**Background**

We make arc welding equipment and sell it through dealers, who build small robot cells for metalworking shops. Their customers weld frames and brackets in short runs. They need a six-axis arc welding robot arm, floor-mounted and supplied with wire feeder and torch. We expect to sell 1,500 a year.

**Goals**

- Payload of 6 kg at the tool flange, its centre of gravity up to 50 mm ahead of the flange and 50 mm off its axis, plus 10 kg of equipment on the upper arm.
- Reach of 1,402 mm from the base axis to the wrist centre.
- Base turn of at least ±150°, to serve stations on opposite sides.
- Top speeds of at least 180°/s on the three main axes and 360°/s on the wrist axes.
- Repeatability within ±0.1 mm.
- Torch rated at 350 A, for 1.2 mm wire and shielding gas.
- Works cost of €9,000 or less, without controller and welding supply.

**Constraints**

- The dealers' floor plates take four M16 anchors on a 300 mm square. The tool face follows ISO 9409-1-40-4-M6.
- Our controller supplies 200 V servo drives, with 2,700 W of rated motor power in all. Its two cables end in size 10B rectangular connectors.
- The forearm's casing is at most 150 mm wide, to pass between clamps.
- Mass is at most 200 kg with welding equipment.
- Every axis holds when power fails. The three main axes have mechanical end stops.
- It works indoors among spatter, fume and grinding dust.
- A dealer's technician renews routine wearing parts and crash parts with hand tools, with the robot still bolted down.
- We have machining, sheet-metal, welding, painting and assembly shops. Suppliers offer castings, forgings, extrusions, mouldings, gears, heat treatment, plating, electronics, drives and cables.

The designer's answer:

**1. The worst pose sets the drives**

The arm stretched level is the worst case for the shoulder. With estimated link masses, J2 holds (14.5×0.30 + 24×0.58 + 10×0.58 + 8.5×1.03 + 2×1.23 + 6×1.38) × 9.81 ≈ 430 N m. The terms are lower arm, elbow, equipment, forearm, wrist and payload.

J1 carries no gravity torque, but turns about 55 kg m² at full stretch. The payload's centre lies 158 mm from the wrist centre, so it loads J4 and J5 with 6×9.81×0.158 = 9.3 N m. The wrist's own weight adds about 1.

**2. A serial arm, without linkage or balancer**

The links are 160 mm from J1 to J2, 580 to the elbow, then 125 up and 650 forward. Reach is 160 + 580 + √(125² + 650²) = 1,402 mm.

A parallel linkage would bring J3's motor and reducer, 9.4 kg, down to the shoulder. That saves 9.4×0.58×9.81 = 53 N m at J2, but adds a bar, its bearings and limits on folding. J2 manages without it, and without a balancer, so both are left out for cost.

**3. Sharing 2,700 W among six axes**

| Axis | Motor | Ratio | Rated / peak, N m | Holding load, N m |
|---|---|---|---|---|
| J1 | 750 W | 120 | 230 / 680 | none |
| J2 | 1,000 W | 140 | 535 / 1,400 | 430 |
| J3 | 550 W | 120 | 245 / 610 | about 100 |
| J4 | 200 W | 81 | 16.5 / 50 | about 10 |
| J5 | 100 W | 80 | 14 / 30 | about 10 |
| J6 | 100 W | 50 | 9 / 23 | 3 |

- J1 to J3 use bought cycloidal reducers, whose main bearings also carry the links. J1's is hollow for the harness.
- J4 to J6 use strain-wave units with crossed-roller bearings, for low backlash.
- J4's spur pair comes before its reducer, which divides the pair's play by 50. At the wire, 475 mm from the roll axis with the wrist bent square, 0.1/26/50×475 leaves 0.04 mm.
- At J2's peak, ten M10 on an 84 mm circle each see 1,400/0.042/10 = 3.3 kN of shear, which clamping friction takes. J3's ten M8 on 66 mm see 610/0.033/10 = 1.8 kN.
- J4's 50 N m is small for the nose's eight M5 on 130 mm. At J5, two 4 mm dowels on 32 mm take 30/0.032 = 940 N each.

**4. Iron below, aluminium above**

Base and turret are ductile iron. They take the end stop's blow, and their weight does not load J2. Lower arm, elbow housing, forearm and wrist body are A356-T6, because every kilogram there costs shoulder torque.

The lower arm stands on one side, so that J2 and J3 each need one joint face. The price is twist: about 50 kg hangs 143 mm beside the arm's middle, or 70 N m. Under the sheet cover, a cast 8 mm roof, 300 mm long, closes the channel between 16 mm walls. The section is about 129 × 74 mm, and the closed box is roughly 30 times as stiff in torsion as the open channel. A window in the roof reaches the conduit's clamp.

**5. Two wrist motors inside 150 mm**

Motors at the elbow would need concentric shafts through the roll axis, with their own bearings and gears. Placed in the forearm, the pair adds only 1.5×0.425×9.81 = 6 N m at J3.

They lie crosswise, each 78 mm long plus a 12 mm plug. A 9 mm toothed belt runs under each side cover, and the casing comes to 134 mm. Slotted motor plates tension the belts. J5's belt drives its reducer directly. J6's drives a cross shaft and a bought mitre pair, sealed in its own grease room.

**6. Torch cable outside, wire near the wrist axis**

An internal 22 mm torch cable would need larger hollow reducers at roll and wrist. The roll sleeve's bore is 22 mm and already holds two 8 mm leads. An outside cable is cheaper, and a dealer can change it quickly.

It is 1,200 mm long and held only at feeder and torch. Since J4 and J6 both wind it, the controller keeps their sum within ±360°.

The torch sits 130 mm off the flange axis. Its 45° neck brings the wire's end back to 9 mm from that axis, so J6 can turn the torch with little correction by the other axes. The copper conductor, 14 mm outside and 9 inside, carries 350/90 = 3.9 A/mm², and 350/75 = 4.7 at its threaded end. An insulating sleeve separates it from the outer tube.

**7. Stopping a runaway axis**

Every motor has a spring-closed brake. At J1 a dog on the turret meets a steel tongue, 18 mm wide and 16 thick, about half a degree past ±170°. At 210°/s the energy is ½×55×3.67² = 370 J. The tongue is estimated to absorb it by bending about 35°. Its plate then comes out forward after two M8 screws are undone. J2 and J3 meet urethane buffers. At full stretch J2 brings ½×36×3.67² ≈ 240 J to one buffer of 32 × 22 mm. Whether it absorbs that isn't shown, and J3's energy isn't worked out yet. The wrist axes are limited by the controller.

**8. Harness**

- Motor leads, two trunks and the gas hose rise through J1's 48 mm tube.
- One corrugated conduit crosses J2 and J3, clamped in turret, arm and elbow. Its free lengths are 551 and 397 mm.
- In the elbow a junction with keyed plugs divides the harness.
- Two leads pass the hollow roll drive in a coated aluminium sleeve, between clips and a rubber gland that keep the twist off their plugs.

**9. Making 1,500 a year**

- **Base, turret, elbow housing:** sand-cast with cores, then milled. Main faces get 3 mm of stock and walls generally 2° of draft.
- **Lower arm, forearm, its covers, wrist body:** gravity die casting, since the volume can carry the dies. Sand cores form the closed rooms, and a slide the wrist's J6 bore.
- **Pinions, input gears, wheels:** 42CrMo4, turned and hobbed, with hardened teeth. The large wheels' seats are ground.
- **Shafts, spindle, trunnion, tube, tool flange:** turned C45.
- **Roll nose, pulleys, wrist cap, cable sleeve:** turned 6061-T6. The torch bracket is milled from a block.
- **Covers of turret, arm and elbow, lid, panel, motor plates, stop plate:** flat laser-cut steel, which needs no forming tools.
- **Saddles, battery strap, feeder bracket, conduit guide:** laser-cut, then bent or rolled.
- **Gaskets:** die-cut nitrile sheet.
- **Torch neck:** three tubes nested straight, then bent as one. Tip holder, contact tip and nozzle are turned from brass and copper.
- **Battery board:** an assembled circuit board.
- **Bought:** motors, reducers, bearings, seals, belts, mitre gears, feeder, shock sensor, connectors and cables.

**10. Assembly and service**

1. Fit the J1 reducer to the turret, set both on the base and bolt from below. Add tube, stop plate and motor. Seal the motor's screws, because their inner holes open into the grease room.
2. Fit the J2 drive, then hang the lower arm.
3. Build the elbow with its J3 drive and bolt it on.
4. Join spindle, J4 reducer and nose to the bare forearm. Drive the eight M5×110 nose screws along its flat top, rolling it for each one.
5. Build wrist, belts and J4 motor. Use thread locker on gear and shaft screws.
6. Lay the harness, thread the conduit through the arm, grease the joints and close the covers.
7. Mount feeder and torch, then zero the axes with 4 mm gauge pins (J5's goes in under the right forearm cover), and J6 with a key.

Encoder cells are changed under the base's lid with the controller on, but with its emergency stop pressed. That cuts the 200 V beside the cells and closes the brakes, while the encoders stay fed.

**11. Check against the brief**

- **Payload and 10 kg on the arm:** met for holding, by the table. Even if its rear screw took nothing, the feeder bracket would see about 90 MPa at the front pad (100 N at 240 mm on 101 × 4 mm). J4's drag is an estimate to be tested.
- **Reach:** met, 1,402 mm. **Base turn:** met, ±170° for the ±150° asked.
- **Speed:** to be tested. The motors allow 210°/s on the main axes, 420 on J4 and J5, and 620 on J6. J2 has its rated torque only up to 85°/s and J3 up to 100, so loaded, stretched moves will be slower.
- **Wire:** met, the tip's bore is 1.4 mm for 1.2 mm wire.
- **Repeatability; 350 A heating; gas flow; spatter:** to be tested.
- **Dust and fume:** not met. Three openings still let in metal dust, which will reach the elbow's plugs and could bridge their 200 V contacts: the conduit's at turret and elbow, and the elbow's window, through which six lines pass. The conduit lies against the covers and begins to bend in its openings. A bush round it needs saddles that stand further in, and shortens its free lengths; at the window each line needs a straight way through a bush. This has to be worked out before release, and then dust is to be tested. The model lacks these three bushes. Dust also enters the 5 mm gap between base and turret and falls through twelve 7 mm drains in the base's deck into the cable space, which is open to the backs of the 200 V connectors. These drains need plugs before release, which the model lacks too. The other gaps are closed. Turret and elbow covers lie on nitrile gaskets. With screws only near the corners, about 200 mm apart, the 2 mm sheets would lift between them, so the turret's top cover has seven screws and the elbow's six. The bush of J2's lead fills its slot up to the gasket, and J4's motor plug, which lies outside the covers, has a face seal. The arm's channel holds only the closed conduit.
- **Forearm width:** met, 134 mm, and 144 at the roll nose, of 150 allowed. The torch cable loops outside this.
- **Mass:** met by estimate, 160 kg for the robot and 8 for feeder, brackets and torch, so 168 of 200 kg. **Motor power:** met, 2,700 W.
- **Floor plate, tool face, connectors:** met, with four 18 mm holes on a 300 mm square, four M6 on a 40 mm circle in the face of a 50 mm spigot, and two size 10B connectors.
- **Holding and end stops:** provided on the axes required. The buffers of J2 and J3 must be sized for their energy before release. Brake holding and stopping from full speed are to be tested.
- **Service:** met for torch, belts, cells, buffers and stop plate. Renewing the harness with the robot bolted down is to be tested. Overhauling the J1 reducer means lifting the robot, because its screws are underneath.
- **Cost:** not costed. The parts list must be priced against the €9,000 before release. The outside cable, flat covers, die castings and absence of a balancer serve it.

Known weak spots:

- The conduit may close to a 70–80 mm bend radius near the ends of travel, and needs a bending test. That is about six times the 12 mm power trunk's diameter, where moving cables usually ask for 7.5 to 10. Longer free lengths or a thinner trunk must be worked out first.
- The torch cable's life in torsion is unproven. It twists by up to 360/1.2 = 300° a metre; if its maker doesn't allow that, the controller's limit must be narrowed. The supplier of the two wrist leads must likewise confirm their ±180° over about 280 mm.
- In some combinations of J5 and J6 the sensor would touch the forearm or pinch the torch cable against it, so the controller must bar them.

design.py (build123d, millimetres) builds the pieces and their assembly, and ends with product, the parts list, where each made piece names the folder of its shop programs. Part 1 of 5:

FILE: design.py
"""Six-axis arc welding robot: 6 kg payload, 1402 mm reach, with wire feeder and 350 A torch.

Each link is drawn about its own axis with x forward, y to the motor side and z up.
An outline is a list of corners (u, v, radius); u and v are the two coordinates across its axis, in the order x, y, z.
"""
import functools
import math
from collections import namedtuple
from contextlib import contextmanager

from build123d import *


def polar(radius, angle, at=(0, 0)):
    return at[0] + radius * math.cos(math.radians(angle)), at[1] + radius * math.sin(math.radians(angle))


def circle(pcd, count, start=0.0, at=(0, 0)):
    return [polar(pcd / 2, start + 360 * k / count, at) for k in range(count)]


def grid(us, vs):
    return [(u, v) for u in us for v in vs]


def shifted(points, by):
    return [(u + by[0], v + by[1]) for u, v in points]


def oblong(u0, u1, v0, v1, r=0):
    return [(u0, v0, r), (u1, v0, r), (u1, v1, r), (u0, v1, r)]


def square(side, r=0, at=(0, 0)):
    return oblong(at[0] - side / 2, at[0] + side / 2, at[1] - side / 2, at[1] + side / 2, r)


# ---- Axes
SHOULDER = (160, 430)
ARM_LENGTH, ROLL_OFFSET, FOREARM_LENGTH, FLANGE_X = 580, 125, 650, 100
POSE = {"J1": -20, "J2": 30.5, "J3": 25, "J4": 123, "J5": 80, "J6": -66}
RANGE = {"J1": (-170, 170), "J2": (-90, 155), "J3": (-100, 79), "J4": (-180, 180), "J5": (-140, 140), "J6": (-360, 360)}

# ---- Shop standards
PITCH = {3: 0.5, 4: 0.7, 5: 0.8, 6: 1, 8: 1.25, 10: 1.5, 12: 1.75}
CLEAR = {3: 3.4, 4: 4.5, 5: 5.5, 6: 6.6, 8: 9, 10: 11, 16: 18}
HEAD = {3: (5.5, 2.5), 4: (7, 3), 5: (8.5, 4), 6: (10, 5), 8: (13, 6), 10: (16, 8)}  # ISO 4762: head, key
BUTTON = {4: (7.6, 2.5), 5: (9.5, 3), 6: (10.5, 4)}  # ISO 7380: head, key
NUTS = {4: (7, 3.2, 5), 5: (8, 4.7, 6.2), 6: (10, 5.2, 7)}  # ISO 10511: across flats, hexagon, height
SINK = {3: 6.5, 4: 8, 5: 9.5, 6: 11, 8: 14.5, 10: 17.5}
WASHERS = {4: (4.3, 9, 0.8), 5: (5.3, 10, 1), 8: (8.4, 16, 1.6)}  # ISO 7089
DOWELS = {4: 10, 6: 12}  # ISO 2338: length, half of it in each piece
SLOT_PLAY, SLOT_FLOAT = 0.02, 0.5  # a dowel that only clocks lies in a slot that points at the pilot or the other dowel: play across it, and room each way along it
BEARINGS = {"608": (8, 22, 7), "698": (8, 19, 6), "6810": (50, 65, 7), "6813": (65, 85, 10), "6007": (35, 62, 14)}
BEARING_SEALS = {"608": "2RS", "698": "2Z", "6810": "2RS", "6813": "2RS", "6007": "2RZ"}  # the fast roll wheel's bearing lies in grease, and its seals don't rub
STOCK, DRAFT = 3, 2  # on castings: machining stock, degrees
PLAY, PRESS = 0.04, 0.02  # clearance of a pilot, H7/h7, taken off the shaft; interference of a bearing's seat
SHEET, GASKET_SHEET, GASKET = 2, 1, 0.8  # a gasket as cut, and squeezed 20%
CORD, GLAND_DEPTH, GLAND_WIDTH = 2, 1.6, 2.7  # O-rings in the mouths of pilot bores and under the carriers, squeezed 20%
FACE_RINGS = {"J1": 80, "J2": 104, "J3": 80, "J4": 46}
# At an axis's zero a gauge pin passes through reamed holes in both its links; at J6 a gauge key lies in two slots. Places from the axis
GAUGE, J1_GAUGE, J2_GAUGE, J3_GAUGE, J4_GAUGE_X, J5_GAUGE = 4, (-147, 93), (-48, 93), polar(73, 45), 280, (-37.5, 0)

# ---- Drives
Motor = namedtuple("Motor", "flange thick body length brake pilot pilot_length pcd screw shaft shaft_length watts rpm top_rpm grams")
MOTORS = {"J1": Motor(100, 10, 96, 114, 20, 95, 6, 115, 8, 19, 40, 750, 3000, 6000, 4600),
          "J2": Motor(130, 12, 122, 164, 26, 110, 6, 145, 8, 19, 36, 1000, 2000, 5000, 8200),
          "J3": Motor(130, 12, 122, 122, 26, 110, 6, 145, 8, 19, 36, 550, 2000, 5000, 5600),
          "J4": Motor(60, 6, 58, 110, 24, 50, 3, 70, 4, 14, 30, 200, 3000, 6000, 1400),
          "Wrist": Motor(60, 6, 58, 78, 12, 50, 3, 70, 4, 8, 20, 100, 3000, 6000, 750)}
MOTOR_SIZES, SMALL_MOTORS = {joint: joint if joint in MOTORS else "Wrist" for joint in POSE}, ("J4", "Wrist")
MOTOR_SOCKET, PLUG_SCREWS, PLUG_HEIGHT = [(-20, -6, 0), (-8, -6, 0), (-8, 3, 0), (-11, 6, 0), (-20, 6, 0)], [(-14, -11), (-14, 11)], 12  # small motors; the cut corner is the key
Reducer = namedtuple("Reducer", "carrier pilot flange flange_from flange_to length pcd screw carrier_pcd carrier_screw crank module planet face grams")
REDUCERS = {"J2": Reducer(118, 150, 183, 18, 39, 50, 168, 8, 84, 10, 22, 1, 63, 10, 8900),
            "J3": Reducer(94, 110, 133, 16, 36, 46, 123, 5, 66, 8, 16, 0.8, 54, 8, 3800)}
INPUT_TEETH, RING_PINS, MOTOR_WALL = 18, 40, 24  # wall: from a motor's seat to its reducer's carrier
KEYS, FLAT = {14: (5, 9), 19: (6, 12)}, 3.5  # DIN 6885 keys by shaft: width, top; the flat of the 8 mm shafts; both from the axis
KEYWAY_FIT = 0.07  # keyways and the dogs' slots are D10; the end screws clamp the keyed hubs
J1_MODULE, J1_PINION, J1_WHEEL, J1_RATIO = 1.5, 26, 96, 32.54
J1_CARRIER, J1_PILOT, J1_FLANGE, J1_SLEEVE = 150, 176, 222, 100
J1_FLANGE_Z, J1_TOP, J1_WHEEL_Z = (84, 106), 124, (127, 142)
J1_CARRIER_BOLTS, J1_CASE_BOLTS, J1_WHEEL_BOLTS = circle(125, 9), circle(204, 8, 22.5), circle(86, 6)
J1_DOWEL_ANGLE = 20
J1_CARRIER_DOWEL, J1_CASE_DOWEL, CARRIER_STEP = polar(62.5, J1_DOWEL_ANGLE), (102, 0), 31  # step: degrees between the carrier screws of J2 and J3
J1_MOTOR_AT, J1_MOTOR_Z = (-J1_MODULE * (J1_PINION + J1_WHEEL) / 2, 0), 168
J4_MODULE, J4_PINION, J4_WHEEL, J4_RATIO = 1, 32, 52, 50  # the spur pair comes first, so that the reducer divides its backlash
J4_MOTOR_AT = (J4_MODULE * (J4_PINION + J4_WHEEL) / 2, ROLL_OFFSET)
GEARHEAD_D, GEARHEAD_RING, GEARHEAD_PILOT, GEARHEAD_X, GEARHEAD_RING_X = 86, 110, 60, 228, (248, 272)
GEARHEAD_BOLTS, GEARHEAD_RING_BOLTS = circle(77, 12, 15), circle(102, 12, 15)
COUPLING_D, COUPLING_X, DOG_WIDTH, DOG_DEPTH = 34, (212, 226), 8, 6
WAVE_RATIOS = {"J5": 80, "J6": 50}
WAVE_FLANGE, WAVE_THICK, WAVE_BODY, WAVE_HUB, WAVE_LENGTH, WAVE_STUB = 70, 7, 56, 40, 21, 13
WAVE_BOLTS, WAVE_HUB_BOLTS, WAVE_DOWELS = circle(64, 8, 22.5), circle(17, 6), circle(32, 2)
BELT_PITCH, BELT_WIDTH, PULLEY_TEETH, PULLEY_Y = 5, 9, 20, (50, 62)  # HTD 5M
PULLEY_D = round(PULLEY_TEETH * BELT_PITCH / math.pi - 1.14, 2)
BELT_BACK, BELT_TOOTH, BELT_GROOVE = 1.7, (3, 2.06), (2.2, 1.6, 6, 0.48)  # tooth: width, height; groove: depth, bottom radius, flank angle, tip radius
MITRE_TEETH, MITRE_BACK, MITRE_SCREW = 20, 21, 16.5

# ---- Base
BASE_D, BASE_HEIGHT, BASE_WALL, FOOT_HEIGHT = 314, 143, 11, 24
ANCHORS = grid((-150, 150), (-150, 150))  # the four M16 anchors belong to the cell and are left off
DECK, DRAINS = (44, 56), circle(240, 12, 15)
PANEL_X, PANEL_THICK, BOX_FLOOR, LID_Z = -275, 3, 9, 148
PANEL, PANEL_OPENING = oblong(-95, 95, 5, 135, 6), oblong(-78, 78, 20, 120, 8)
PANEL_SCREWS = grid((-87, 87), (14, 70, 126))
LID, LID_OPENING = oblong(-256, -186, -82, 82, 6), oblong(-247, -195, -66, 66, 8)
LID_SCREWS = grid((-248, -194), (-74, 74))
SOCKETS, SOCKET_WINDOW, SOCKET_SCREWS, SOCKET_DEPTH = [(-30, 44), (-30, 96)], oblong(-32.5, 32.5, -17.5, 17.5, 3), grid((-41.5, 41.5), (-16, 16)), 12  # EN 175301-801 style, size 10B
UNION_AT = (34, 62)
BOARD, BOARD_AT, BOARD_HOLES, STANDOFF = (60, 38, 1.6), (45, 96), grid((-26, 26), (-15, 15)), 8
PACK, PACK_AT, STRAP_STUDS = (50, 44, 15), (-221, 0), [(-38, 0), (38, 0)]
EARTH_SCREWS, PANEL_EARTH, HARNESS_CLAMP = [(-206, 32), (-206, 56)], (62, 62), (-206, -22)  # screws and clamp lie under the lid
HARNESS = {"J1": (9, -12, 9), "J2": (9, 6, 14), "power": (12, 12, -3), "signal": (8, 0, -16), "gas": (6, -13, -5)}  # diameter, place in the centre tube
TUBE_D, TUBE_BORE, TUBE_TOP = 55, 48, 178
# The turret's dog meets the stop plate's tongue half a degree past the range. From full speed the tongue bends by about 35 degrees and takes up 370 J;
# the plate is then unscrewed from outside, drawn out of its notch and renewed
STOP_Z, STOP_THICK, STOP_SEAT, STOP_BACK, STOP_WIDTH, STOP_NOTCH, STOP_TONGUE = 128, 16, 145, 158, 96, 60, 18
STOP_HALF = [(119, STOP_TONGUE / 2, 2), (154, STOP_TONGUE / 2, 3), (154, 15, 3), (133, 27, 1), (133, STOP_NOTCH / 2 - 0.2, 1), (STOP_SEAT, STOP_NOTCH / 2 - 0.2, 3),
             (STOP_SEAT, STOP_WIDTH / 2, 1), (STOP_BACK, STOP_WIDTH / 2, 1), (STOP_BACK, STOP_NOTCH / 2, 3), (176, STOP_NOTCH / 2, 8)]
STOP_SCREWS = grid((-40, 40), (135,))
STOP_WALL, STOP_WALL_X = 21, 100  # the base's wall round the notch
DOG, DOG_Z = oblong(-128, -108, -11, 11, 3), 124
BASE_MARKS = (95, 106)

# ---- Turret
TURRET_D, TURRET_Z, TURRET_WALL, TURRET_FLOOR = 360, 148, 9, 170
FLANGE_RIBS, FLANGE_RIB_WIDTH = range(-90, 91, 45), 24  # degrees; across the hollow under the flange they feed its rim as it freezes
# z, front x, left y, front corner radius, rear corner y, rear radius
TURRET_ROWS = [(165, 152, 146, 135, 58, 110), (215, 160, 146, 135, 58, 110), (260, 176, 146, 138, 58, 110), (300, 196, 142, 135, 57, 105),
               (330, 213, 112, 108, 40, 95), (355, 228, 62, 60, 5, 80), (380, 237, 24, 32, -22, 60), (410, 242, 10, 20, -32, 50)]
RING_D, RING_Y, J2_MOTOR_Y = 200, (-55, 16), 6
TOP_SLOPE, TOP_Z = 10, 312
TURRET_COVER = [(-175, -56, 8), (-122, -96, 20), (44, -94, 10), (44, 84, 10), (-30, 84, 20), (-62, 104, 20), (-122, 98, 20), (-175, 55, 8)]
TURRET_OPENING = [(-162, 0, 150), (-156, -71, 26), (-30, -71, 14), (-16, -56, 10), (24, -56, 14), (24, 104, 9), (2, 104, 9), (2, 72, 6), (-156, 72, 28)]
TURRET_COVER_SCREWS = [(-168, -46), (-168, 46), (35, -80), (35, 72), (35, -4), (-70, -84), (-70, 88)]
EYEBOLTS, LEAD_BUSH = [(-74, 124), (0, -72)], (13, 93, 302)  # the right eyebolt stands further in, where the arm clears it
SIDE_Y = -180
SIDE_BOX = [(-62, 203, 10), (92, 196, 16), (138, 236, 16), (138, 274, 12), (92, 296, 12), (-62, 296, 10)]
SIDE_SCREWS = [(-54, 288), (-54, 211), (20, 288), (88, 205), (131, 248), (130, 268)]
VENT_AT = (25, 272)
TURRET_SADDLE = (62, 242, 30)  # x, z, lean
REAR_BUFFER, FRONT_BUFFER = (-142, -122, 290), (198, -116, 208)
BUFFER_D, BUFFER_HEIGHT, LOW_BUFFER_HEIGHT = 32, 22, 14
PAD_Y, PAD_SCREWS = 154, [(-10, 290), (-10, 254)]  # pad and side box end 150 over the flange, to fit the vise
J1_PLUGS, J2_PLUGS, J3_PLUGS = [(8, 62), (4, -50)], [(-22, -38), (22, 38)], [(-30, ARM_LENGTH), (30, ARM_LENGTH)]  # grease in and out

# ---- Lower arm
# z, rear x, front x, rim y, web y, floor y
ARM_ROWS = [(-64, -30, 30, -88, -66, -74), (-35, -60, 60, -98, -64, -74), (0, -73, 72, -108, -62, -75), (50, -83, 66, -140, -62, -84), (100, -92, 51, -171, -74, -106),
            (150, -99, 37, -183, -99, -124), (200, -104, 28, -183, -106, -118), (300, -109, 20, -183, -106, -115), (400, -112, 17, -183, -106, -116),
            (455, -110, 23, -183, -106, -130), (495, -103, 40, -177, -100, -127), (540, -87, 66, -150, -90, -108), (575, -76, 74, -124, -88, -98), (600, -69, 69, -110, -88, -96)]
ARM_WALL, ARM_COVER_Y, HUB_PARTING, HUB_RECESS = 16, -180, 23, 22
ARM_ROOF, ARM_ROOF_Z = 8, (161, 461)  # under the cover a fourth wall closes the channel to a box
HUBS = {"J2": (194, -57, -92, 0), "J3": (158, -84, -116, ARM_LENGTH)}  # diameter, inner face, outer face, z
ARM_COVER = [(-94, 140, 6), (32, 160, 6), (23, 220, 200), (13, 380, 300), (20, 462, 6), (-106, 462, 6), (-109, 380, 300), (-103, 220, 300)]
ARM_COVER_SCREWS = [(-86, 154), (19, 172), (-96, 300), (7, 310), (-97, 450), (9, 450)]
ARM_ROOF_SCREWS = [(-69, 192), (-5, 200), (-80, 428), (-16, 420)]
ARM_SADDLE, ARM_SADDLE_Y, ARM_WINDOW = (-45, 335), -135, (84, 28)  # the conduit's one clamp in the arm, on a rib under a window
ARM_PAD_Y, ARM_PADS = -100, [(-36, 172, 0), (-56, 432, 20)]  # x, z, turn
ARM_RIM_Y, ARM_RIM_SCREW = -160, (47.5, 85)
ARM_WEB_Y, ARM_WEB_SCREWS = -106, [(2, 218), (-18, 362)]
ARM_DRAINS, ARM_DRAIN_Y, HUB_MARKS = [(-23, 106), (-27, 491)], -100, grid((-92,), (ARM_LENGTH - 6, ARM_LENGTH + 6))
ARM_SPOT_D, ARM_SPOT_Y = 12, -103  # a flat is cast into the channel's sloping floor, on which the lower drain's drill starts
ARM_BUFFERS = [(62, -118, 472, 101), (-92, -118, 510, -70)]  # x, y, z, angle from the arm's line
CONDUIT_D, SADDLE_SPAN, SADDLE_SCREWS = 36, 35, [(-32, 0), (32, 0)]

# ---- Elbow housing and roll axis
ELBOW_D, ELBOW_Y, J3_MOTOR_Y = 178, (-82, -16), -24
# x, left y, lower z, upper z, corner radius
BARREL_ROWS = [(-62, 78, 64, 190, 44), (20, 80, 62, 193, 45), (72, 81, 56, 196, 50), (120, 80, 51, 199, 58), (160, 76, 51, 199, 69), (188, 73, 52, 198, 72)]
BARREL_X, BARREL_RIGHT = (72, 185), -73
ELBOW_BOX = [(-86, 139, 8), (44, 83, 20), (130, 83, 10), (130, 206, 14), (80, 208, 30), (-86, 182, 8)]
ELBOW_BOX_Y = (-176, -60)
ELBOW_COVER_SCREWS = [(-77, 174), (-77, 145), (121, 197), (121, 92), (0, 187), (-35, 127)]
ELBOW_SADDLE = (44, 136, 11)  # x, z, lean
STRIKE_PAD = [(64, 86, 0), (131, 61.5, 4), (131, 90, 0), (64, 90, 0)]  # under the box; it meets the front buffer flat, 2 degrees past the range
JUNCTION_AT, JUNCTION_SCREWS = (105, 165), [(0, -26), (-21, 0)]
JUNCTION_PLUGS = {"J6": (-9, 28), "J4": (-9, 44), "J3": (-9, 60), "J5": (9, 28), "feeder": (9, 44), "signal": (9, 60), "power": (9, 76)}  # row, height
ELBOW_WINDOW, J4_PLUGS, GEAR_ROOM_X = oblong(-10, 58, 112, 160, 12), [polar(28, angle, (0, ROLL_OFFSET)) for angle in (110, 250)], 89
MARK_Y, MARK_SCREWS = 78, [(173, 118), (173, 132)]
RING_MARK_SCREWS, BARREL_PLUG_X, NOSE_PLUG_X, BLANK_D = [(0, -7), (0, 7)], 158, 221, 20
NOSE_D, NOSE_END, NOSE_PILOT, NOSE_SCREWS, NOSE_SEAT, PRY_NOTCHES = 144, 288, 110, circle(130, 8, 11), 282, (78, 258)
NOSE_WEB_X, NOSE_DOWEL_ANGLE = 216, 34
NOSE_DOWEL = polar(65, NOSE_DOWEL_ANGLE)
ROLL_BEARING_X, ROLL_WHEEL_X, ROLL_WHEEL_BORE, WHEEL_SEAL = 118, (91, 101), 28, (32, 42, 7)
SPINDLE_D, SPINDLE_BORE, SPINDLE_SEAT, SPINDLE_BOLTS, SPINDLE_DOWEL = 112, 25, 278, circle(77, 8, 22.5), (38.5, 0)
SLEEVE_D, SLEEVE_BORE = 26, 22
# The two wrist leads twist between clips on a post in the tray and a gland in the forearm's root; a clip on each motor keeps its lead off the belt
LEAD_D, GLAND_HOLES, LEAD_GLAND_D, LEAD_GLAND_X = 8, dict(zip(("J5", "J6"), circle(10, 2, 135))), 36, (292.5, 301)
CLIP_D, CLIP_WIDTH, CLIP_TAB, CLIP_REACH = 12, 9, 1.6, 10
TRAY_CLIP_X, TRAY_CLIP_Y = {"J5": 23, "J6": 36}, -43

# ---- Forearm and wrist
FOREARM_X, FOREARM_WIDTH, WRIST_END = 290, 134, 46
RIM_Y, LANE_Y, BAY_Y, FORK_Y, CHEEK_Y = 51.5, 49, 42, 41.5, 35
FOREARM_SIDE = [(300, -36, 10), (345, -WRIST_END, 80), (FOREARM_LENGTH + WRIST_END, -WRIST_END, WRIST_END - 0.5),
                (FOREARM_LENGTH + WRIST_END, WRIST_END, WRIST_END - 0.5), (345, WRIST_END, 80), (300, 36, 10)]
FOREARM_SCREWS = [*grid((312,), (-28, 28)), *grid((420, 565), (-38.5, 38.5)), (FOREARM_LENGTH + 40, 0)]
MOTOR_BAY = oblong(321, 530, -33.5, 33.5, 8)
BELT_BAY = [(x, side * z, r) for side in (-1, 1) for x, z, r in [(FOREARM_LENGTH + 36, 36, 35), (630, 36, 20), (590, 34, 20), (321, 34, 8)][::side]]
COVER_SEAT = 9  # under the cover's screw heads
WRIST_MOTORS = {"J5": ("+Y", 475), "J6": ("-Y", 375)}  # side of the belt, x
PLATE_THICK, PLATE_SCREWS = 4, grid((-42, 42), (-20, 20))
TRUNNION_PILOT, TRUNNION_END, TRUNNION_SCREWS, CROSS_BEARINGS = 26, 44, circle(38, 4, 45), (MITRE_BACK, 42)
CROSS_SEAL, CROSS_SEAL_Y, MITRE_PLUGS = (8, 16, 7), 28, [(135, -12), (225, 10)]  # the mitre gears' grease room; plugs, in and out: angle, y
WRIST_D, WRIST_NECK, WRIST_FACE, CAP_D, CAP_END = 86, 78, 63, 80, 82
FLANGE_D, FLANGE_PILOT, FLANGE_RECESS, FLANGE_BOLTS, FLANGE_DOWEL = 56, 50, 25, circle(40, 4, 45), (0, 20)  # ISO 9409-1-40-4-M6

# ---- Welding equipment
FEEDER_SLOPE, FEEDER_Z, BRACKET_THICK = 14, 220, 4
BRACKET_X, BRACKET_Y, BRACKET_LIP = (-215, 112), (-86, 80), 26
BRACKET_SCREWS = [(-62, -74), (98, -57), (98, 4)]
FEEDER_SCREWS = grid((-155, 8), (-48, 14))
GUIDE_Y, GUIDE_WIDTH, GUIDE_X, GUIDE_RADIUS, GUIDE_TURN = -30, 60, (-178, -294), 32, 150
GUIDE_SCREWS = grid((-206, -187), (-48, -12))
WIRE_LINE, FEED_GEAR, TERMINAL_X, VALVE_AT = (-35, 112), (-62, 80), 57, (40, 12)
FEED_GEAR_SCREWS = [polar(52, angle, FEED_GEAR) for angle in (165, 215, 335)]
FEED_CASE_SCREWS, FEED_MOTOR_SCREWS = [(-57, 56), (-76, 82), (-46, 86)], circle(83, 4, 45)
FEED_WALL_SCREWS = [(-134, 55), (-122, 28), (-148, 28)]
FEED_BLOCK_SCREWS, FEED_HOOD_SCREWS = [(-145, 66), (10, 60)], [(-108, 55), (-12, 55)]
# The torch cable is 1200 long from the feeder's sleeve to the torch's boot, and held only there. Link, place and heading of its loop
TORCH_CABLE = [("elbow", (405, -186, 468), (0.85, -1, 0.45)), ("elbow", (677, -408, 475), (0.9, 0, -1)), ("flange", (-50, 7, 137), (1, -0.2, -0.2))]
SENSOR_LEAD = [(-10, -2, 13), (14, -2, 11), (0, -11, 14)]  # from each of these places to the shock sensor's lead, which lies on the loop's outer side
TORCH_OFFSET, TORCH_BRACKET_WALL, TORCH_BRACKET_WIDTH, TORCH_SEAT = 130, 16, 46, 98
TORCH_PROFILE = [(FLANGE_X + x, z, r) for x, z, r in ((-3, -26, 0), (TORCH_BRACKET_WALL, -26, 4), (TORCH_BRACKET_WALL, TORCH_SEAT - TORCH_BRACKET_WALL, 8.5),
                 (80, TORCH_SEAT - TORCH_BRACKET_WALL, 4), (80, TORCH_SEAT - 4, 2), (66, TORCH_SEAT, 0), (0, TORCH_SEAT, 14), (0, 22, 10), (-3, 14, 0))]
SENSOR_SCREWS, SENSOR_DOWELS = grid((130, 152), (-10, 10)), [(123, 0), (159, 0)]
NECK_D, NECK_BORE, NECK_START, NECK_LEGS, NECK_RADIUS, NECK_ANGLE = 20, 17, 245, (58, 55), 80, 45
CONDUCTOR_D, CONDUCTOR_BORE, CONDUCTOR_PIN, HOLDER_THREAD, NECK_KEY = 14, 9, 25, (10, 1), (5, 8, 1)  # key: width, length, depth
TAIL_D, TAIL_JACKET, TAIL_X, SENSOR_NUT_X, BOOT_X, TORCH_CABLE_D = 17, 21, 66, (89, 103), 46, 22  # the current tube's tail lies in the liner and under the cable's boot
CONTACT_BAND_X, SOCKET_SEAL_X, HOLDER_FLATS = (222, 234), 238, 12
NEST_PLAY = 0.2  # lets the sleeved conductor slide into the straight outer tube
INSULATOR_Z, NOZZLE_START, NOZZLE_LENGTH, STICK_OUT = (8, 48), 32, 96, 13


# ---- Sketches and bodies

WAYS = {"X": Vector(1, 0, 0), "Y": Vector(0, 1, 0), "Z": Vector(0, 0, 1)}
SUB = Mode.SUBTRACT


def point(axis, level, u, v):
    return Vector(*{"X": (level, u, v), "Y": (u, level, v), "Z": (u, v, level)}[axis])


def spots(way, level, points=((0, 0),), frame=Location()):
    """Places on a face that looks along way ("+Z", "-Y"), each with its z out of the metal."""
    axis, sign = way[1], 1 if way[0] == "+" else -1
    return [frame * Plane(point(axis, level, *p[:2]), WAYS["Y" if axis == "X" else "X"], WAYS[axis] * sign).location for p in points]


def spot(way, level, at=(0, 0)):
    return spots(way, level, [at])[0]


def on(place, points, level=0):
    return spots("+Z", level, points, place)


def inset(corners, by):
    """The outline moved inward."""
    pts = [Vector(*c[:2]) for c in corners]
    sense = math.copysign(1, sum(a.cross(b).Z for a, b in zip(pts, pts[1:] + pts[:1])))
    moved = []
    for k, p in enumerate(pts):
        a, b = (p - pts[k - 1]).normalized(), (pts[(k + 1) % len(pts)] - p).normalized()
        q = p + Vector(-a.Y - b.Y, a.X + b.X) * (sense * by / (1 + a.dot(b)))
        radius = corners[k][2] and max(corners[k][2] - by * sense * math.copysign(1, a.cross(b).Z), 2)
        moved.append((q.X, q.Y, radius))
    return moved


def blend(start, middle, end, corner):
    """A cubic that follows a corner's arc."""
    reach = (middle - (start + end) / 2).length / (corner - (start + end) / 2).length * 4 / 3
    return Edge.make_bezier(start, start + (corner - start) * reach, end + (corner - end) * reach, end)


def sketch(corners, axis="Z", level=0, blended=False):
    """A face of straight sides and rounded corners across an axis."""
    pts, turns, edges = [point(axis, level, *c[:2]) for c in corners], [], []
    for k, p in enumerate(pts):
        a, b = (pts[k - 1] - p).normalized(), (pts[(k + 1) % len(pts)] - p).normalized()
        r, half = corners[k][2] if len(corners[k]) > 2 else 0, math.radians(a.get_angle(b)) / 2
        turns.append((p + a * (r / math.tan(half)), p + (a + b).normalized() * (r / math.sin(half) - r), p + b * (r / math.tan(half))) if r else (p,))
    for p, turn, following in zip(pts, turns, turns[1:] + turns[:1]):
        if len(turn) == 3:
            edges.append(blend(*turn, p) if blended else Edge.make_three_point_arc(*turn))
        if (following[0] - turn[-1]).length > 1e-5:
            edges.append(Edge.make_line(turn[-1], following[0]))
    return Face(Wire(edges))


def taper(length, draft=DRAFT):
    return abs(length) * math.tan(math.radians(draft))


def stepped(axis, *sections):
    """A ruled loft through sections (outline, level)."""
    return Solid.make_loft([sketch(corners, axis, level).outer_wire() for corners, level in sections], True)


def prism(corners, axis, start, end, draft=0):
    """An outline extruded from start to end, narrowing by its draft."""
    if draft:
        return stepped(axis, (corners, start), (inset(corners, taper(end - start, draft)), end))
    return Solid.extrude(sketch(corners, axis, start), WAYS[axis] * (end - start))


def rod(d, axis, start, end, at=(0, 0), draft=0):
    plane = Plane(spot(("+" if end > start else "-") + axis, start, at))
    if draft:
        return Solid.make_cone(d / 2, d / 2 - taper(end - start, draft), abs(end - start), plane)
    return Solid.make_cylinder(d / 2, abs(end - start), plane)


def half_section(profile):
    """The face that a round piece is revolved from: corners (diameter, z, radius)."""
    return sketch([(c[0] / 2, *c[1:]) for c in profile], "Y")


def round_body(profile, place=Location()):
    return place * Solid.revolve(half_section(profile), 360, Axis.Z)


def faired(rows, count):
    """Rows at even steps along curves that pass through the given rows without overshoot."""
    rates = [[(v - u) / (b[0] - a[0]) for u, v in zip(a, b)] for a, b in zip(rows, rows[1:])]
    slopes = [rates[0], *([2 * p * q / (p + q) if p * q > 0 else 0 for p, q in zip(a, b)] for a, b in zip(rates, rates[1:])), rates[-1]]
    out = []
    for i in range(count):
        s = rows[0][0] + (rows[-1][0] - rows[0][0]) * i / (count - 1)
        k = max(j for j in range(len(rates)) if rows[j][0] <= s)
        h = rows[k + 1][0] - rows[k][0]
        t = (s - rows[k][0]) / h
        out.append([(1 + 2 * t) * (1 - t) ** 2 * a + t * (1 - t) ** 2 * h * p + t * t * (3 - 2 * t) * b + t * t * (t - 1) * h * q
                    for a, b, p, q in zip(rows[k], rows[k + 1], slopes[k], slopes[k + 1])])
    return out


def flowing(section, axis, rows, count):
    """A smooth loft through the outline that section gives for each row."""
    return Solid.make_loft([sketch(section(*row[1:]), axis, row[0], True).outer_wire() for row in faired(rows, count)])


def tooth_outline(module, teeth, backlash):
    """Radius and half angle of an involute tooth at its root, at the start of its flank, at pitch and tip."""
    pitch = module * teeth / 2
    base, root = pitch * math.cos(math.radians(20)), pitch - 1.25 * module
    roll = lambda r: math.tan(math.acos(min(base / r, 1))) - math.acos(min(base / r, 1))
    return [(r, math.degrees((math.pi * module / 2 - backlash) / (2 * pitch) + roll(pitch) - roll(r))) for r in (root, max(base, root), pitch, pitch + module)]


def gear_sketch(module, teeth, backlash, level):
    """A spur gear with a tooth on +x."""
    flank, edges = tooth_outline(module, teeth, backlash), []
    (root, root_half), tip = flank[0], flank[-1][0]
    for k in range(teeth):
        at = lambda r, a: Vector(*polar(r, 360 * k / teeth + a), level)
        up, down = [at(r, -a) for r, a in flank], [at(r, a) for r, a in flank]
        if flank[1][0] > root:
            edges += [Edge.make_line(*up[:2]), Edge.make_line(*down[:2])]
        edges += [Edge.make_three_point_arc(*up[1:]), Edge.make_three_point_arc(up[-1], at(tip, 0), down[-1]), Edge.make_three_point_arc(*down[1:]),
                  Edge.make_three_point_arc(down[0], at(root, 180 / teeth), at(root, 360 / teeth - root_half))]
    return Face(Wire(edges))


# ---- Features. Each works on the piece being built and enters itself in the feature table.

Feature = namedtuple("Feature", "kind places sizes")
FEATURES, CUTTERS = [], []


@contextmanager
def machining():
    """The features inside are cut at its end; those that lie apart are cut together."""
    yield
    rounds = []
    for cutter in CUTTERS:
        box = cutter.bounding_box(optimal=False)
        apart = lambda other: max(*(box.min - other.max), *(other.min - box.max)) > 0.01
        free = next((r for r in rounds if all(apart(other) for _, other in r)), None)
        if free is None:
            rounds.append(free := [])
        free.append((cutter, box))
    CUTTERS.clear()
    for cutters in rounds:
        add([cutter for cutter, _ in cutters], mode=SUB)


def feature(kind, places, tool, **sizes):
    places = [places] if isinstance(places, Location) else places
    FEATURES.append(Feature(kind, places, sizes))
    if tool:
        CUTTERS.extend(place * tool for place in places)


def with_features(make, *args):
    """A piece and its feature table."""
    FEATURES.clear()
    return make(*args), list(FEATURES)


def turned(profile, mode=Mode.ADD):
    """Revolves corners (diameter, z, radius) about z."""
    feature("turn", Location(), None, profile=profile)
    revolve(half_section(profile), Axis.Z, mode=mode)


def drill_point(d, depth):
    return [(d, -depth), (0, -depth - taper(d / 2, 20))]


def drill(places, d, depth, above=1):
    feature("drill", places, round_body([(0, above), (d, above), *drill_point(d, depth + 0.5)]), d=d, depth=depth + 0.5, above=above)


def ream(places, d, depth):
    tool = round_body([(0, 1), (d, 1), (d, -depth), (d - 0.2, -depth), *drill_point(d - 0.2, depth + 1)])
    feature("ream", places, tool, d=d, depth=depth, core=d - 0.2, drilled=depth + 1, above=1)


def dowel_holes(places, d):
    ream(places, d, DOWELS[d] / 2 + 0.5)


def dowel_slot(place, d):
    """Along the place's x."""
    width, depth = d + SLOT_PLAY, DOWELS[d] / 2 + 0.5
    half = width / 2
    feature("slot", place, prism(oblong(-half - SLOT_FLOAT, half + SLOT_FLOAT, -half, half, half), "Z", -depth, 1), width=width, depth=depth,
            ends=[tuple((place * Pos(x, 0)).position) for x in (-SLOT_FLOAT, SLOT_FLOAT)])


def tap(places, d, depth, through=False, above=1):
    """A coarse metric thread; through: depth is the wall."""
    core = round(d - PITCH[d] + 0.01, 1)
    cut = depth + 2 * PITCH[d] * through
    drilled = cut + 2 * PITCH[d]
    tool = round_body([(0, above), (d, above), (d, -cut), (core, -cut), *drill_point(core, drilled)])
    feature("tap", places, tool, d=d, depth=cut, length=depth, core=core, drilled=drilled, above=above)


def sink(places, d, above):
    """A counterbore or spot face whose floor lies at the place."""
    feature("sink", places, rod(d, "Z", 0, above), d=d, above=above)


def screw_holes(places, d, depth, sunk=0):
    if sunk:
        sink(places, SINK[d], sunk)
    drill(places, CLEAR[d], depth)


def bore(place, d, depth, lead=0.0, above=0.5, gland=False, ledge=math.inf):
    """A flat-bottomed round recess; with a lead-in chamfer it is a seat, H7, or an O-ring's gland. ledge: the room beside its mouth."""
    mouth = [(d + 2 * lead, above), (d + 2 * lead, 0), (d, -lead)] if lead else [(d, above)]
    feature("bore", place, round_body([(0, above), *mouth, (d, -depth), (0, -depth)]), d=d, depth=depth, lead=lead, above=above, seat=lead > 0 and not gland, ledge=ledge)


def sealed_seat(place, d, depth):
    """A pilot's seat, behind an O-ring gland in its mouth."""
    bore(place, d + 2 * GLAND_DEPTH, GLAND_WIDTH, lead=0.3, gland=True)
    bore(place * Pos(0, 0, -GLAND_WIDTH), d, depth - GLAND_WIDTH, lead=0.3, ledge=GLAND_DEPTH)


def flat(way, level, corners, above=STOCK + 1, frame=Location()):
    """A milled face or pocket: all within the outline is cleared to that height over it."""
    place, floor = frame * spot(way, level), frame * sketch(corners, way[1], level)
    feature("flat", place, None, floor=floor, above=above, radius=min(c[2] for c in corners))
    CUTTERS.append(Solid.extrude(floor, Plane(place).z_dir * above))


def groove(d, start, end, bore_d=0, shaft_d=0):
    """A turned groove with its bottom at d, in a bore or on a shaft."""
    mouth = bore_d - 1 if bore_d else shaft_d + 1
    feature("groove", Location(), round_body([(d, start), (mouth, start), (mouth, end), (d, end)]), d=d, start=start, end=end, mouth=bore_d or shaft_d)


def thread(d, pitch, start, end, male=True):
    """A turned thread, which begins at start; it is drawn plain."""
    feature("thread", Location(), None, d=d, pitch=pitch, start=start, end=end, male=male)


def teeth(module, count, start, end):
    backlash = 0.05 * module
    gaps = rod(module * (count + 4), "Z", start, end) - Solid.extrude(gear_sketch(module, count, backlash, start), (0, 0, end - start))
    feature("hob", Location(), gaps, module=module, teeth=count, start=start, end=end, backlash=backlash)


def keyway(shaft, start, end):
    width, top = KEYS[shaft][0] + KEYWAY_FIT, KEYS[shaft][1] + 0.3
    feature("keyway", Location(), prism(oblong(0, top, -width / 2, width / 2), "Z", start, end), width=width, top=top, start=start, end=end)


def belt_grooves(start, end):
    """HTD grooves all round a pulley: a round bottom, flared flanks and rounded tips."""
    (depth, bottom, flare, tip), radius, half = BELT_GROOVE, PULLEY_D / 2, BELT_TOOTH[0] / 2
    mouth, land = half + taper(depth, flare), polar(radius + 0.05, 176 / PULLEY_TEETH)
    side = [(radius - depth, half, bottom), (math.sqrt((radius - 0.05) ** 2 - mouth ** 2), mouth, tip), (*land, 0), (radius + 4, land[1], 0)]
    outline = side + [(u, -v, r) for u, v, r in reversed(side)]
    feature("notch", [Rot(0, 0, 360 * k / PULLEY_TEETH) * Pos(0, 0, end) for k in range(PULLEY_TEETH)], prism(outline, "Z", start - end, 1), floor=sketch(outline), depth=end - start)


def spigot(place, d, height, reach):
    """A round pilot that is left standing when the face is cleared out to the diameter reach."""
    feature("spigot", place, round_body([(d, 0), (reach, 0), (reach, height + 1), (d - 1, height + 1), (d - 1, height), (d, height - 0.5)]), d=d, height=height, reach=reach)


def folded(legs, bends, thick, width, place=Location()):
    """A strip that starts along x on z = 0: straight legs, and between them bends (angle, inner radius), positive upward."""
    feature("fold", place, None, legs=legs, bends=bends, thick=thick, width=width)
    end = sketch(oblong(-width / 2, width / 2, 0, thick), "X")
    for leg, (angle, radius) in zip(legs, [*bends, (0, 0)]):
        extrude(place * end, leg, dir=Plane(place).x_dir)
        place = place * Pos(leg, 0, 0)
        if angle:
            centre = thick + radius if angle > 0 else -radius
            revolve(place * end, Axis((0, 0, centre), (0, -angle, 0)).located(place), abs(angle))
            place = place * Pos(0, 0, centre) * Rot(0, -angle, 0) * Pos(0, 0, -centre)


# ---- Seats that two pieces share

FLIP = Rot(180, 0, 0)
TOP = Pos(0, 0, TOP_Z) * Rot(0, -TOP_SLOPE, 0)
FEEDER = Pos(0, 0, FEEDER_Z) * Rot(0, -FEEDER_SLOPE, 0)
MOTOR_SEATS = {"J1": spot("+Z", J1_MOTOR_Z, J1_MOTOR_AT), "J2": spot("+Y", J2_MOTOR_Y, SHOULDER), "J3": spot("+Y", J3_MOTOR_Y),
               "J4": spot("-X", BARREL_X[0], J4_MOTOR_AT)}
REDUCER_PLACES = {joint: MOTOR_SEATS[joint] * Pos(0, 0, -MOTOR_WALL) * FLIP for joint in REDUCERS}
ROLL_AXIS = spot("+X", 0, (0, ROLL_OFFSET))
J5_SEAT = spot("+Y", BAY_Y, (FOREARM_LENGTH, 0)) * Rot(0, 0, 22.5)  # turned so that the belt's spans run between the screw heads
TURRET_BUFFER_SEATS = [Pos(*REAR_BUFFER), Pos(*FRONT_BUFFER) * Rot(0, RANGE["J2"][1] - 90, 0)]
ARM_BUFFER_SEATS = [Pos(x, y, z) * Rot(0, angle, 0) for x, y, z, angle in ARM_BUFFERS]
ARM_PAD_HOLES = [p for x, z, turn in ARM_PADS for p in circle(44, 4, 110 - turn, (x, z))]
ARM_SPOT, ARM_DRAIN_SEAT = spot("-Y", ARM_SPOT_Y, ARM_DRAINS[0]), spot("+Y", ARM_DRAIN_Y, ARM_DRAINS[1])
JUNCTION_SEAT = spot("-Y", ELBOW_BOX_Y[1] - 8, JUNCTION_AT)
TRAY_CLIPS = [Pos(x, TRAY_CLIP_Y, ROLL_OFFSET - CLIP_D / 2) * Rot(0, 0, turn) for x, turn in zip(TRAY_CLIP_X.values(), (90, -90))]
MOTOR_CLIP, CLIP_HOLE = Pos(14, 0, MOTORS["Wrist"].length), Pos(0, CLIP_REACH)
RING_MARK_SEAT = Pos(ELBOW_D / 2 + 1, ELBOW_Y[0] + 7, 0) * Rot(0, 0, DRAFT) * spot("+X", 0)
BLANK_SEAT = Pos(98, -130, 208.1) * Rot(1, 2.3, 0)
BARREL_PLUG_SEAT, NOSE_PLUG_SEAT = spot("+Z", 199, (BARREL_PLUG_X, 0)), spot("+Y", NOSE_D / 2, (0, NOSE_PLUG_X))
MITRE_PLUG_SEATS = [Rot(0, -angle, 0) * spot("+X", WRIST_D / 2, (y, 0)) for angle, y in MITRE_PLUGS]
BASE_MARK_SEATS = [spot("+X", BASE_D / 2 - 4 * (z + STOCK) / (BASE_HEIGHT + STOCK) + 0.1, (0, z)) for z in BASE_MARKS]
HARNESS_SEAT = spot("+Z", BOX_FLOOR, HARNESS_CLAMP) * Rot(0, 0, 90)
PACK_SEAT = spot("-Z", LID_Z + GASKET, PACK_AT) * Rot(0, 0, 90)
TERMINAL_SEAT = spot("+Z", WIRE_LINE[1] + 14, (TERMINAL_X, WIRE_LINE[0]))
TORCH_AXIS = spot("+X", 0, (0, TORCH_OFFSET))
SENSOR_COVER_SEATS = spots("+X", 26.5, [(0, 120), (0, 160)], TORCH_AXIS * Rot(0, 0, 155))
COLLAR_CLAMP, COLLAR_SEAT = spot("+X", 8, (-21, 261)), Rot(0, 0, 160) * spot("+X", 21, (0, 238))


def motor_bolts(size):
    return circle(MOTORS[size].pcd, 4, 45)


def carrier_bolts(joint):
    return [polar(REDUCERS[joint].carrier_pcd / 2, side + k * CARRIER_STEP) for side in (90, 270) for k in range(-2, 3)]


def carrier_dowel(joint):
    return Rot(0, 0, 90 - CARRIER_STEP / 2) * Pos(REDUCERS[joint].carrier_pcd / 2 - 10, 0)


def carrier_seats(joint):
    """Seats of the carrier's screws, sunk under the motor's pilot; in the aluminium elbow they have washers."""
    return on(MOTOR_SEATS[joint], carrier_bolts(joint), -MOTORS[joint].pilot_length - 10.5)


def case_bolts(joint, at=(0, 0)):
    return circle(REDUCERS[joint].pcd, 16, 11.25, at)


def hub_depth(joint):
    """The room for the reducer's planets in the lower arm."""
    unit = REDUCERS[joint]
    return unit.length + unit.face + 4 - unit.flange_to


def hub_seats(joint):
    """Seats of the washers of the case's screws in the lower arm; at J2 the channel's walls stand over four of the sixteen holes."""
    _, inner, _, z = HUBS[joint]
    return spots("-Y", inner - hub_depth(joint) - 3, [p for k, p in enumerate(case_bolts(joint, (0, z))) if joint == "J3" or k not in (1, 2, 6, 7)])


def saddle_seat(level, x, z, lean):
    """A conduit saddle on the inside of a cover."""
    return Pos(x, level, z) * Rot(0, lean, 0) * spot("+Y", 0)


SADDLE_SEATS = {"turret": saddle_seat(SIDE_Y - GASKET, *TURRET_SADDLE), "elbow": saddle_seat(ELBOW_BOX_Y[0] - GASKET, *ELBOW_SADDLE)}
ARM_SADDLE_SEAT = spot("-Y", ARM_SADDLE_Y, ARM_SADDLE) * Rot(0, 0, 180)


def drive_seats(joint, clear, corner):
    """The square motor recess on one side of a joint's ring, and the reducer's room on the other."""
    motor, unit, seat = MOTORS[joint], REDUCERS[joint], MOTOR_SEATS[joint]
    flat("+Z", 0, square(motor.flange + 3, corner), clear, seat)
    sealed_seat(seat, motor.pilot, motor.pilot_length + 0.5)
    bore(seat * Pos(0, 0, -motor.pilot_length), 36, MOTOR_WALL - motor.pilot_length + 1)
    tap(on(seat, motor_bolts(joint)), motor.screw, 15)
    sink(carrier_seats(joint), SINK[10] if joint == "J2" else WASHERS[8][1] + 0.5, 11)
    screw_holes(carrier_seats(joint), unit.carrier_screw, 12)
    depth = unit.flange_to - 2
    mouth = seat * Pos(0, 0, -MOTOR_WALL - depth) * FLIP
    bore(mouth, unit.flange + 3, depth - unit.flange_from + 2, above=2)
    bore(mouth * Pos(0, 0, unit.flange_from - 2 - depth), unit.pilot + 4, unit.flange_from - 6)
    bore(mouth * Pos(0, 0, 4 - depth), unit.carrier, 4, lead=0.5)
    dowel_slot(REDUCER_PLACES[joint] * carrier_dowel(joint), 6)


# ---- Castings

def cup(wall):
    """The room over the base's deck."""
    rim = BASE_D - 8 - 2 * wall
    return round_body([(0, DECK[1] + STOCK), (rim - 5, DECK[1] + STOCK, 8), (rim, BASE_HEIGHT + 1), (0, BASE_HEIGHT + 1)])


@functools.cache
def base_skin():
    with BuildPart() as part:
        revolve(half_section([(0, -STOCK), (BASE_D, -STOCK), (BASE_D - 8, BASE_HEIGHT, 3), (0, BASE_HEIGHT)]), Axis.Z)
        foot = [(120, -68, 4), (246, -30, 30), (246, 30, 30), (120, 68, 4)]
        add([Rot(0, 0, angle) * prism(foot, "Z", -STOCK, FOOT_HEIGHT + 2, 5) for angle in (45, 135, 225, 315)])
        box = prism(oblong(PANEL_X - 5.5, -90, -102, 102, 8), "Z", -STOCK, BASE_HEIGHT - 3, 1.2)
        add(box)
        add(prism(inset(LID, -2), "Z", BASE_HEIGHT - 6, LID_Z + STOCK, 4))
        add(cup(BASE_WALL) - (prism(oblong(STOP_WALL_X, 170, -150, 150), "Z", DECK[1], BASE_HEIGHT + 2, DRAFT) - cup(STOP_WALL)), mode=SUB)
    return part.part


@functools.cache
def base_room():
    """The cable space under the deck, and the connector box."""
    with BuildPart() as part:
        revolve(half_section([(0, -20), (BASE_D - 30, -20), (BASE_D - 34, DECK[0] - STOCK, 8), (0, DECK[0] - STOCK)]), Axis.Z)
        add(prism(oblong(-88, 88, BOX_FLOOR, BASE_HEIGHT - 13, 8), "X", PANEL_X + 14, -100) - rod(BASE_D - 4, "Z", 0, BASE_HEIGHT))
        add(prism(oblong(-66, 66, 10, DECK[0] - 4, 6), "X", -180, -100))
        add(prism(PANEL_OPENING, "X", PANEL_X - 20, PANEL_X + 20))
        add(prism(LID_OPENING, "Z", BASE_HEIGHT - 20, LID_Z + 10))
    return part.part

def make_base():
    """Ductile iron EN-GJS-450-10, as the turret: both take the stop's blow."""
    with BuildPart() as part:
        add(base_skin())
        add(base_room(), mode=SUB)
        with machining():
            flat("-Z", 0, oblong(-330, 230, -230, 230, 40), 2 * STOCK)
            bore(spot("-Z", DECK[0] - STOCK), J1_CARRIER, STOCK)
            screw_holes(spots("-Z", DECK[0], J1_CARRIER_BOLTS), 10, DECK[1] - DECK[0] + STOCK)
            tap(spots("-Z", 0, EARTH_SCREWS) + spots("-Z", -BOX_FLOOR, SADDLE_SCREWS, HARNESS_SEAT), 5, BOX_FLOOR, through=True)
            bore(spot("+Z", DECK[1] + STOCK), J1_CARRIER, STOCK, lead=0.5)
            bore(spot("+Z", DECK[1]), TUBE_D, DECK[1] - DECK[0] + 1, lead=0.5)
            dowel_slot(spot("+Z", DECK[1], J1_CARRIER_DOWEL) * Rot(0, 0, J1_DOWEL_ANGLE), 6)
            ream(spot("+Z", BASE_HEIGHT - 3, J1_GAUGE), GAUGE, 7)
            tap(BASE_MARK_SEATS, 4, 8)
            sink(spots("+Z", FOOT_HEIGHT, ANCHORS), 36, 3)
            screw_holes(spots("-Z", 0, ANCHORS), 16, FOOT_HEIGHT)
            drill(spots("+Z", DECK[1] + STOCK, DRAINS), 7, DECK[1] - DECK[0] + 2 * STOCK + 3)
            flat("+Z", LID_Z, inset(LID, -20))
            tap(spots("+Z", LID_Z, LID_SCREWS), 4, 9)
            lead_in = [(STOP_SEAT - 3 + run, side * (STOP_NOTCH / 2 + run), 10) for side in (-1, 1) for run in (-15, 35)[::-side]]
            for outline in (oblong(100, 175, -STOP_NOTCH / 2, STOP_NOTCH / 2, 10), oblong(STOP_SEAT, 175, -70, 70, 10), lead_in):
                flat("+Z", STOP_Z, outline, BASE_HEIGHT - STOP_Z + 1)
            tap(spots("+X", STOP_SEAT, STOP_SCREWS), 8, 21, through=True)
            flat("-X", PANEL_X, inset(PANEL, -26), STOCK + 5)
            tap(spots("-X", PANEL_X, PANEL_SCREWS), 5, 10)
    return part.part


def turret_section(front, left, front_radius, rear, rear_radius):
    return [(-174, rear, 12), (-174, -60, 12), (-122, -102, 25), (58, -102, 15), (58, RING_Y[0] + 1, 10), (front, RING_Y[0] + 1, 12),
            (front, left, front_radius), (-70, left, rear_radius)]


def over_turret_top(lift):
    """All that lies over the sloping top, which sweeps up into the shoulder ring."""
    height = lambda x: TOP_Z + lift + x * math.tan(math.radians(TOP_SLOPE))
    return prism([(-220, height(-220), 0), (84 - lift, height(84 - lift), 26), (66 - lift, 450, 0), (-220, 450, 0)], "Y", -200, 200)


def conduit_way(level, x, z, lean, start, end):
    return Pos(x, level + CONDUIT_D / 2 + 1, z) * Rot(0, lean, 0) * prism(oblong(-28, 28, -34, 21, 16), "Z", start, end)


@functools.cache
def turret_skin():
    with BuildPart() as part:
        add(flowing(turret_section, "Z", TURRET_ROWS, 13))
        add(round_body([(0, 262), (30, 275, 10), (38, 325), (0, 325)], Pos(*EYEBOLTS[0])))
        add(over_turret_top(STOCK), mode=SUB)
        skirt = J1_FLANGE_Z[1] - STOCK
        add(round_body([(0, skirt), (J1_FLANGE + 6, skirt), (J1_FLANGE + 10, TURRET_Z, 2), (TURRET_D, TURRET_Z), (TURRET_D - 2, 170, 5), (340, 176, 8), (280, 222, 20),
                        (276, 270, 18), (0, 270)], Rot(0, 0, 180)))
        add(round_body([(0, 0), (RING_D + 2, 0), (RING_D - 2, RING_Y[1] - RING_Y[0], 12), (0, RING_Y[1] - RING_Y[0])], spot("+Y", RING_Y[0], SHOULDER) * Rot(0, 0, 100)))
        add(prism(DOG, "Z", TURRET_Z + 1, DOG_Z, 1.5))
        add(rod(54, "Z", TURRET_Z + 1, 112, J1_MOTOR_AT, DRAFT))  # round the pinion's pocket
        add(prism(oblong(104, 134, 490, 531, 4), "Y", RING_Y[0] + 2, -24, DRAFT))  # zero mark
        add(prism(inset(SIDE_BOX, -1.8), "Y", -70, SIDE_Y - STOCK, 1))
        add(prism(oblong(-34, 22, 229, 298, 5), "Y", 120, PAD_Y + 2, DRAFT))
        x, y, z = REAR_BUFFER
        add(prism([(x - 30, y - 2, 19), (x + 2, y - 32, 19), (x + 55, y + 25, 5), (x + 25, y + 55, 5)], "Z", 262, z, DRAFT))
        add(TURRET_BUFFER_SEATS[1] * prism(oblong(-20, 20, -20, 20, 10), "Z", -24, 0, DRAFT))
        x, y, z = FRONT_BUFFER
        add(prism([(70, y - 16, 4), (x - 14, y - 16, 6), (x - 14, y + 16, 6), (130, -48, 4), (70, -48, 4)], "Z", z - 22, z + 8, DRAFT))
    return part.part


@functools.cache
def turret_room():
    with BuildPart() as part:
        add(flowing(lambda *row: inset(turret_section(*row), TURRET_WALL + 1), "Z", TURRET_ROWS[:5], 9))
        add(over_turret_top(-13), mode=SUB)
        add(rod(RING_D + 14, "Y", -120, 200, SHOULDER), mode=SUB)
        add(round_body([(0, TURRET_FLOOR), (324, TURRET_FLOOR, 4), (258, 219, 20), (258, 260, 10), (0, 260)], Rot(0, 0, 180)))
        add(prism(square(500), "Z", 150, TURRET_FLOOR), mode=SUB)
        add(prism(TURRET_OPENING, "Z", 250, 335))
        add(round_body([(0, 124), (34, 124, 4), (38, TURRET_FLOOR + 1), (0, TURRET_FLOOR + 1)], Pos(*J1_MOTOR_AT)))  # the pinion's pocket
        add(rod(TUBE_D + 3 - 2 * STOCK, "Z", TURRET_FLOOR + 1, J1_WHEEL_Z[0], draft=DRAFT))
        add(prism(inset(SIDE_BOX, 8), "Y", -80, SIDE_Y - 20).cut(*[rod(18, "Y", -210, SIDE_Y + 24, p) for p in SIDE_SCREWS]))
        add(conduit_way(SIDE_Y, *TURRET_SADDLE, 30, 90))
    return part.part


def gear_room(d, depth, place):
    """A recess cast under a reducer's bores."""
    return round_body([(0, 1), (d - 2 * STOCK, 1), (d - 2 * STOCK - 2 * taper(depth, 3), -depth, 4), (0, -depth)], place)


def turret_recesses():
    """The two reducers' rooms, and the hollow under the flange"""
    lip = TURRET_D - 2 * TURRET_WALL
    hollow = round_body([(244, TURRET_Z), (lip, TURRET_Z), (lip - 2, TURRET_FLOOR - 10, 6), (246, TURRET_FLOOR - 10, 6)], Rot(0, 0, 180))
    rib = prism(oblong(115, 175, -FLANGE_RIB_WIDTH / 2, FLANGE_RIB_WIDTH / 2), "Z", TURRET_FLOOR - 9, TURRET_Z + 2, DRAFT)
    hollow = hollow.cut(*(Rot(0, 0, angle) * rib for angle in FLANGE_RIBS))
    return [gear_room(REDUCERS["J2"].pilot + 4, 30, spot("-Y", RING_Y[0], SHOULDER)), gear_room(J1_PILOT, 39, spot("-Z", J1_FLANGE_Z[1] - STOCK)),
            hollow & prism(oblong(-112, 200, -200, 200), "Z", 100, 200)]


def make_turret():
    motor, seat, ceiling = MOTORS["J1"], MOTOR_SEATS["J1"], J1_WHEEL_Z[1] + 4
    with BuildPart() as part:
        add(turret_skin())
        add([turret_room(), *turret_recesses()], mode=SUB)
        with machining():
            flat("-Z", J1_FLANGE_Z[1], square(270, 135))
            sealed_seat(spot("-Z", J1_FLANGE_Z[1]), J1_PILOT, ceiling - J1_FLANGE_Z[1])
            bore(spot("-Z", ceiling), BEARINGS["6813"][1] - PRESS, BEARINGS["6813"][2], lead=0.5)
            bore(spot("-Z", ceiling + BEARINGS["6813"][2]), 78, 9, lead=0.5)  # lip seal
            bore(spot("-Z", TURRET_FLOOR - 5), TUBE_D + 3, 6)
            tap(spots("-Z", J1_FLANGE_Z[1], J1_CASE_BOLTS), 10, 20)
            tap(spots("-Z", ceiling, J1_PLUGS), 8, TURRET_FLOOR - ceiling, through=True)
            dowel_slot(spot("-Z", J1_FLANGE_Z[1], J1_CASE_DOWEL), 6)
            ream(spot("-Z", TURRET_Z, J1_GAUGE), GAUGE, 28)
            ream(spots("-Y", RING_Y[0] + 2, shifted([J2_GAUGE], SHOULDER)), GAUGE, 30)
            flat("+Z", 0, oblong(-215, 54, -125, 175, 10), STOCK + 6, TOP)
            tap(on(TOP, TURRET_COVER_SCREWS[:3]), 5, 9.5)
            tap(on(TOP, TURRET_COVER_SCREWS[3:]), 5, 13, through=True)
            tap(on(TOP, EYEBOLTS), 10, 19)
            flat("+Z", 0, square(motor.flange + 3, 10), 3, seat)
            sealed_seat(seat, motor.pilot, motor.pilot_length + 0.5)
            tap(spots("-Z", TURRET_Z, circle(motor.pcd, 4, 45, J1_MOTOR_AT)), motor.screw, TURRET_FLOOR - TURRET_Z + 0.5, through=True, above=3)
            bore(seat * Pos(0, 0, -motor.pilot_length), 44, 44)  # the pinion's pocket
            drive_seats("J2", 50, 18)
            flat("-Y", SIDE_Y, inset(SIDE_BOX, -14))
            tap(spots("-Y", SIDE_Y, SIDE_SCREWS), 5, 10)
            flat("+Y", PAD_Y, oblong(-45, 40, 210, 315, 10))
            tap(spots("+Y", PAD_Y, PAD_SCREWS), 6, 10)
            tap(TURRET_BUFFER_SEATS, 8, 14)
    return part.part


def arm_section(rear, front, rim, web, floor):
    lean = taper(web - rim)
    return [(rear + lean, rim, 0), (front - lean, rim, 0), (front, web, 14), (rear, web, 14)]


def channel_section(rear, front, rim, web, floor):
    rear, front, rim = rear + ARM_WALL, front - ARM_WALL, rim - 25
    lean = taper(floor - rim)
    return [(rear - lean, rim, 0), (front + lean, rim, 0), (front, floor, 7), (rear, floor, 7)]


def arm_window():
    (x, z), (width, height) = ARM_SADDLE, ARM_WINDOW
    return oblong(x - width / 2, x + width / 2, z - height / 2, z + height / 2, 10)


@functools.cache
def arm_room():
    """The channel, less the roof and the saddle's rib; the roof's edges are rounded for the conduit."""
    z, ceiling = ARM_SADDLE[1], ARM_COVER_Y + ARM_ROOF
    with BuildPart() as part:
        add(flowing(channel_section, "Z", [(row[0] + 2, *row[1:]) for row in ARM_ROWS], 20))
        add(prism(oblong(-230, ceiling, *ARM_ROOF_Z, 6), "X", -150, 100), mode=SUB)
        add(prism(oblong(ARM_SADDLE_Y, ARM_WEB_Y, z - 7, z + 7, 2), "X", -150, 100), mode=SUB)
        add(prism(arm_window(), "Y", ceiling + 2, ARM_COVER_Y - 15))
    return part.part


@functools.cache
def lower_arm_casting():
    with BuildPart() as part:
        add(flowing(arm_section, "Z", ARM_ROWS, 20))
        add([Pos(x, 0, z) * Rot(0, turn, 0) * prism(square(76, 18), "Y", -110, ARM_PAD_Y, 12) for x, z, turn in ARM_PADS])
        add([seat * rod(BUFFER_D + 4, "Z", -depth, 0) for seat, depth in zip(ARM_BUFFER_SEATS, (44, 21))])
        add(arm_room(), mode=SUB)
        for joint, (d, inner, outer, z) in HUBS.items():
            face, height = spot("-Y", inner + STOCK, (0, z)) * Rot(0, 0, 90 if z else -90), inner + STOCK - outer
            add(round_body([(0, 0), (d, 0), (d + 1.5, HUB_PARTING), (d, height, 4), (0, height)], face))
            add(gear_room(REDUCERS[joint].pilot, HUB_RECESS, face * FLIP), mode=SUB)
        add(prism([(-61, 96, 6), (-42, 106, 6), (-31, 82, 2), (-50, 72, 2)], "Y", -79, HUBS["J2"][1] + STOCK, DRAFT))  # zero mark
        add(Pos(0, HUBS["J2"][1] + STOCK - HUB_PARTING) * both_sides(oblong(90, 104, -4, 20, 3), 12))  # lug on the hub
        add([rod(17, "Y", ARM_WEB_Y - 6, ARM_COVER_Y - 2, p, 1.5) for p in ARM_COVER_SCREWS])
        add(rod(28, "Y", -102, -130, (-82, 506), DRAFT))  # behind the rear buffer
        add([seat * rod(BUFFER_D + 2, "Z", 0, 16) for seat in ARM_BUFFER_SEATS], mode=SUB)
        add(round_body([(0, 0), (ARM_SPOT_D, 0, 1.5), (ARM_SPOT_D + 2, 12), (0, 12)], ARM_SPOT), mode=SUB)
    return part.part
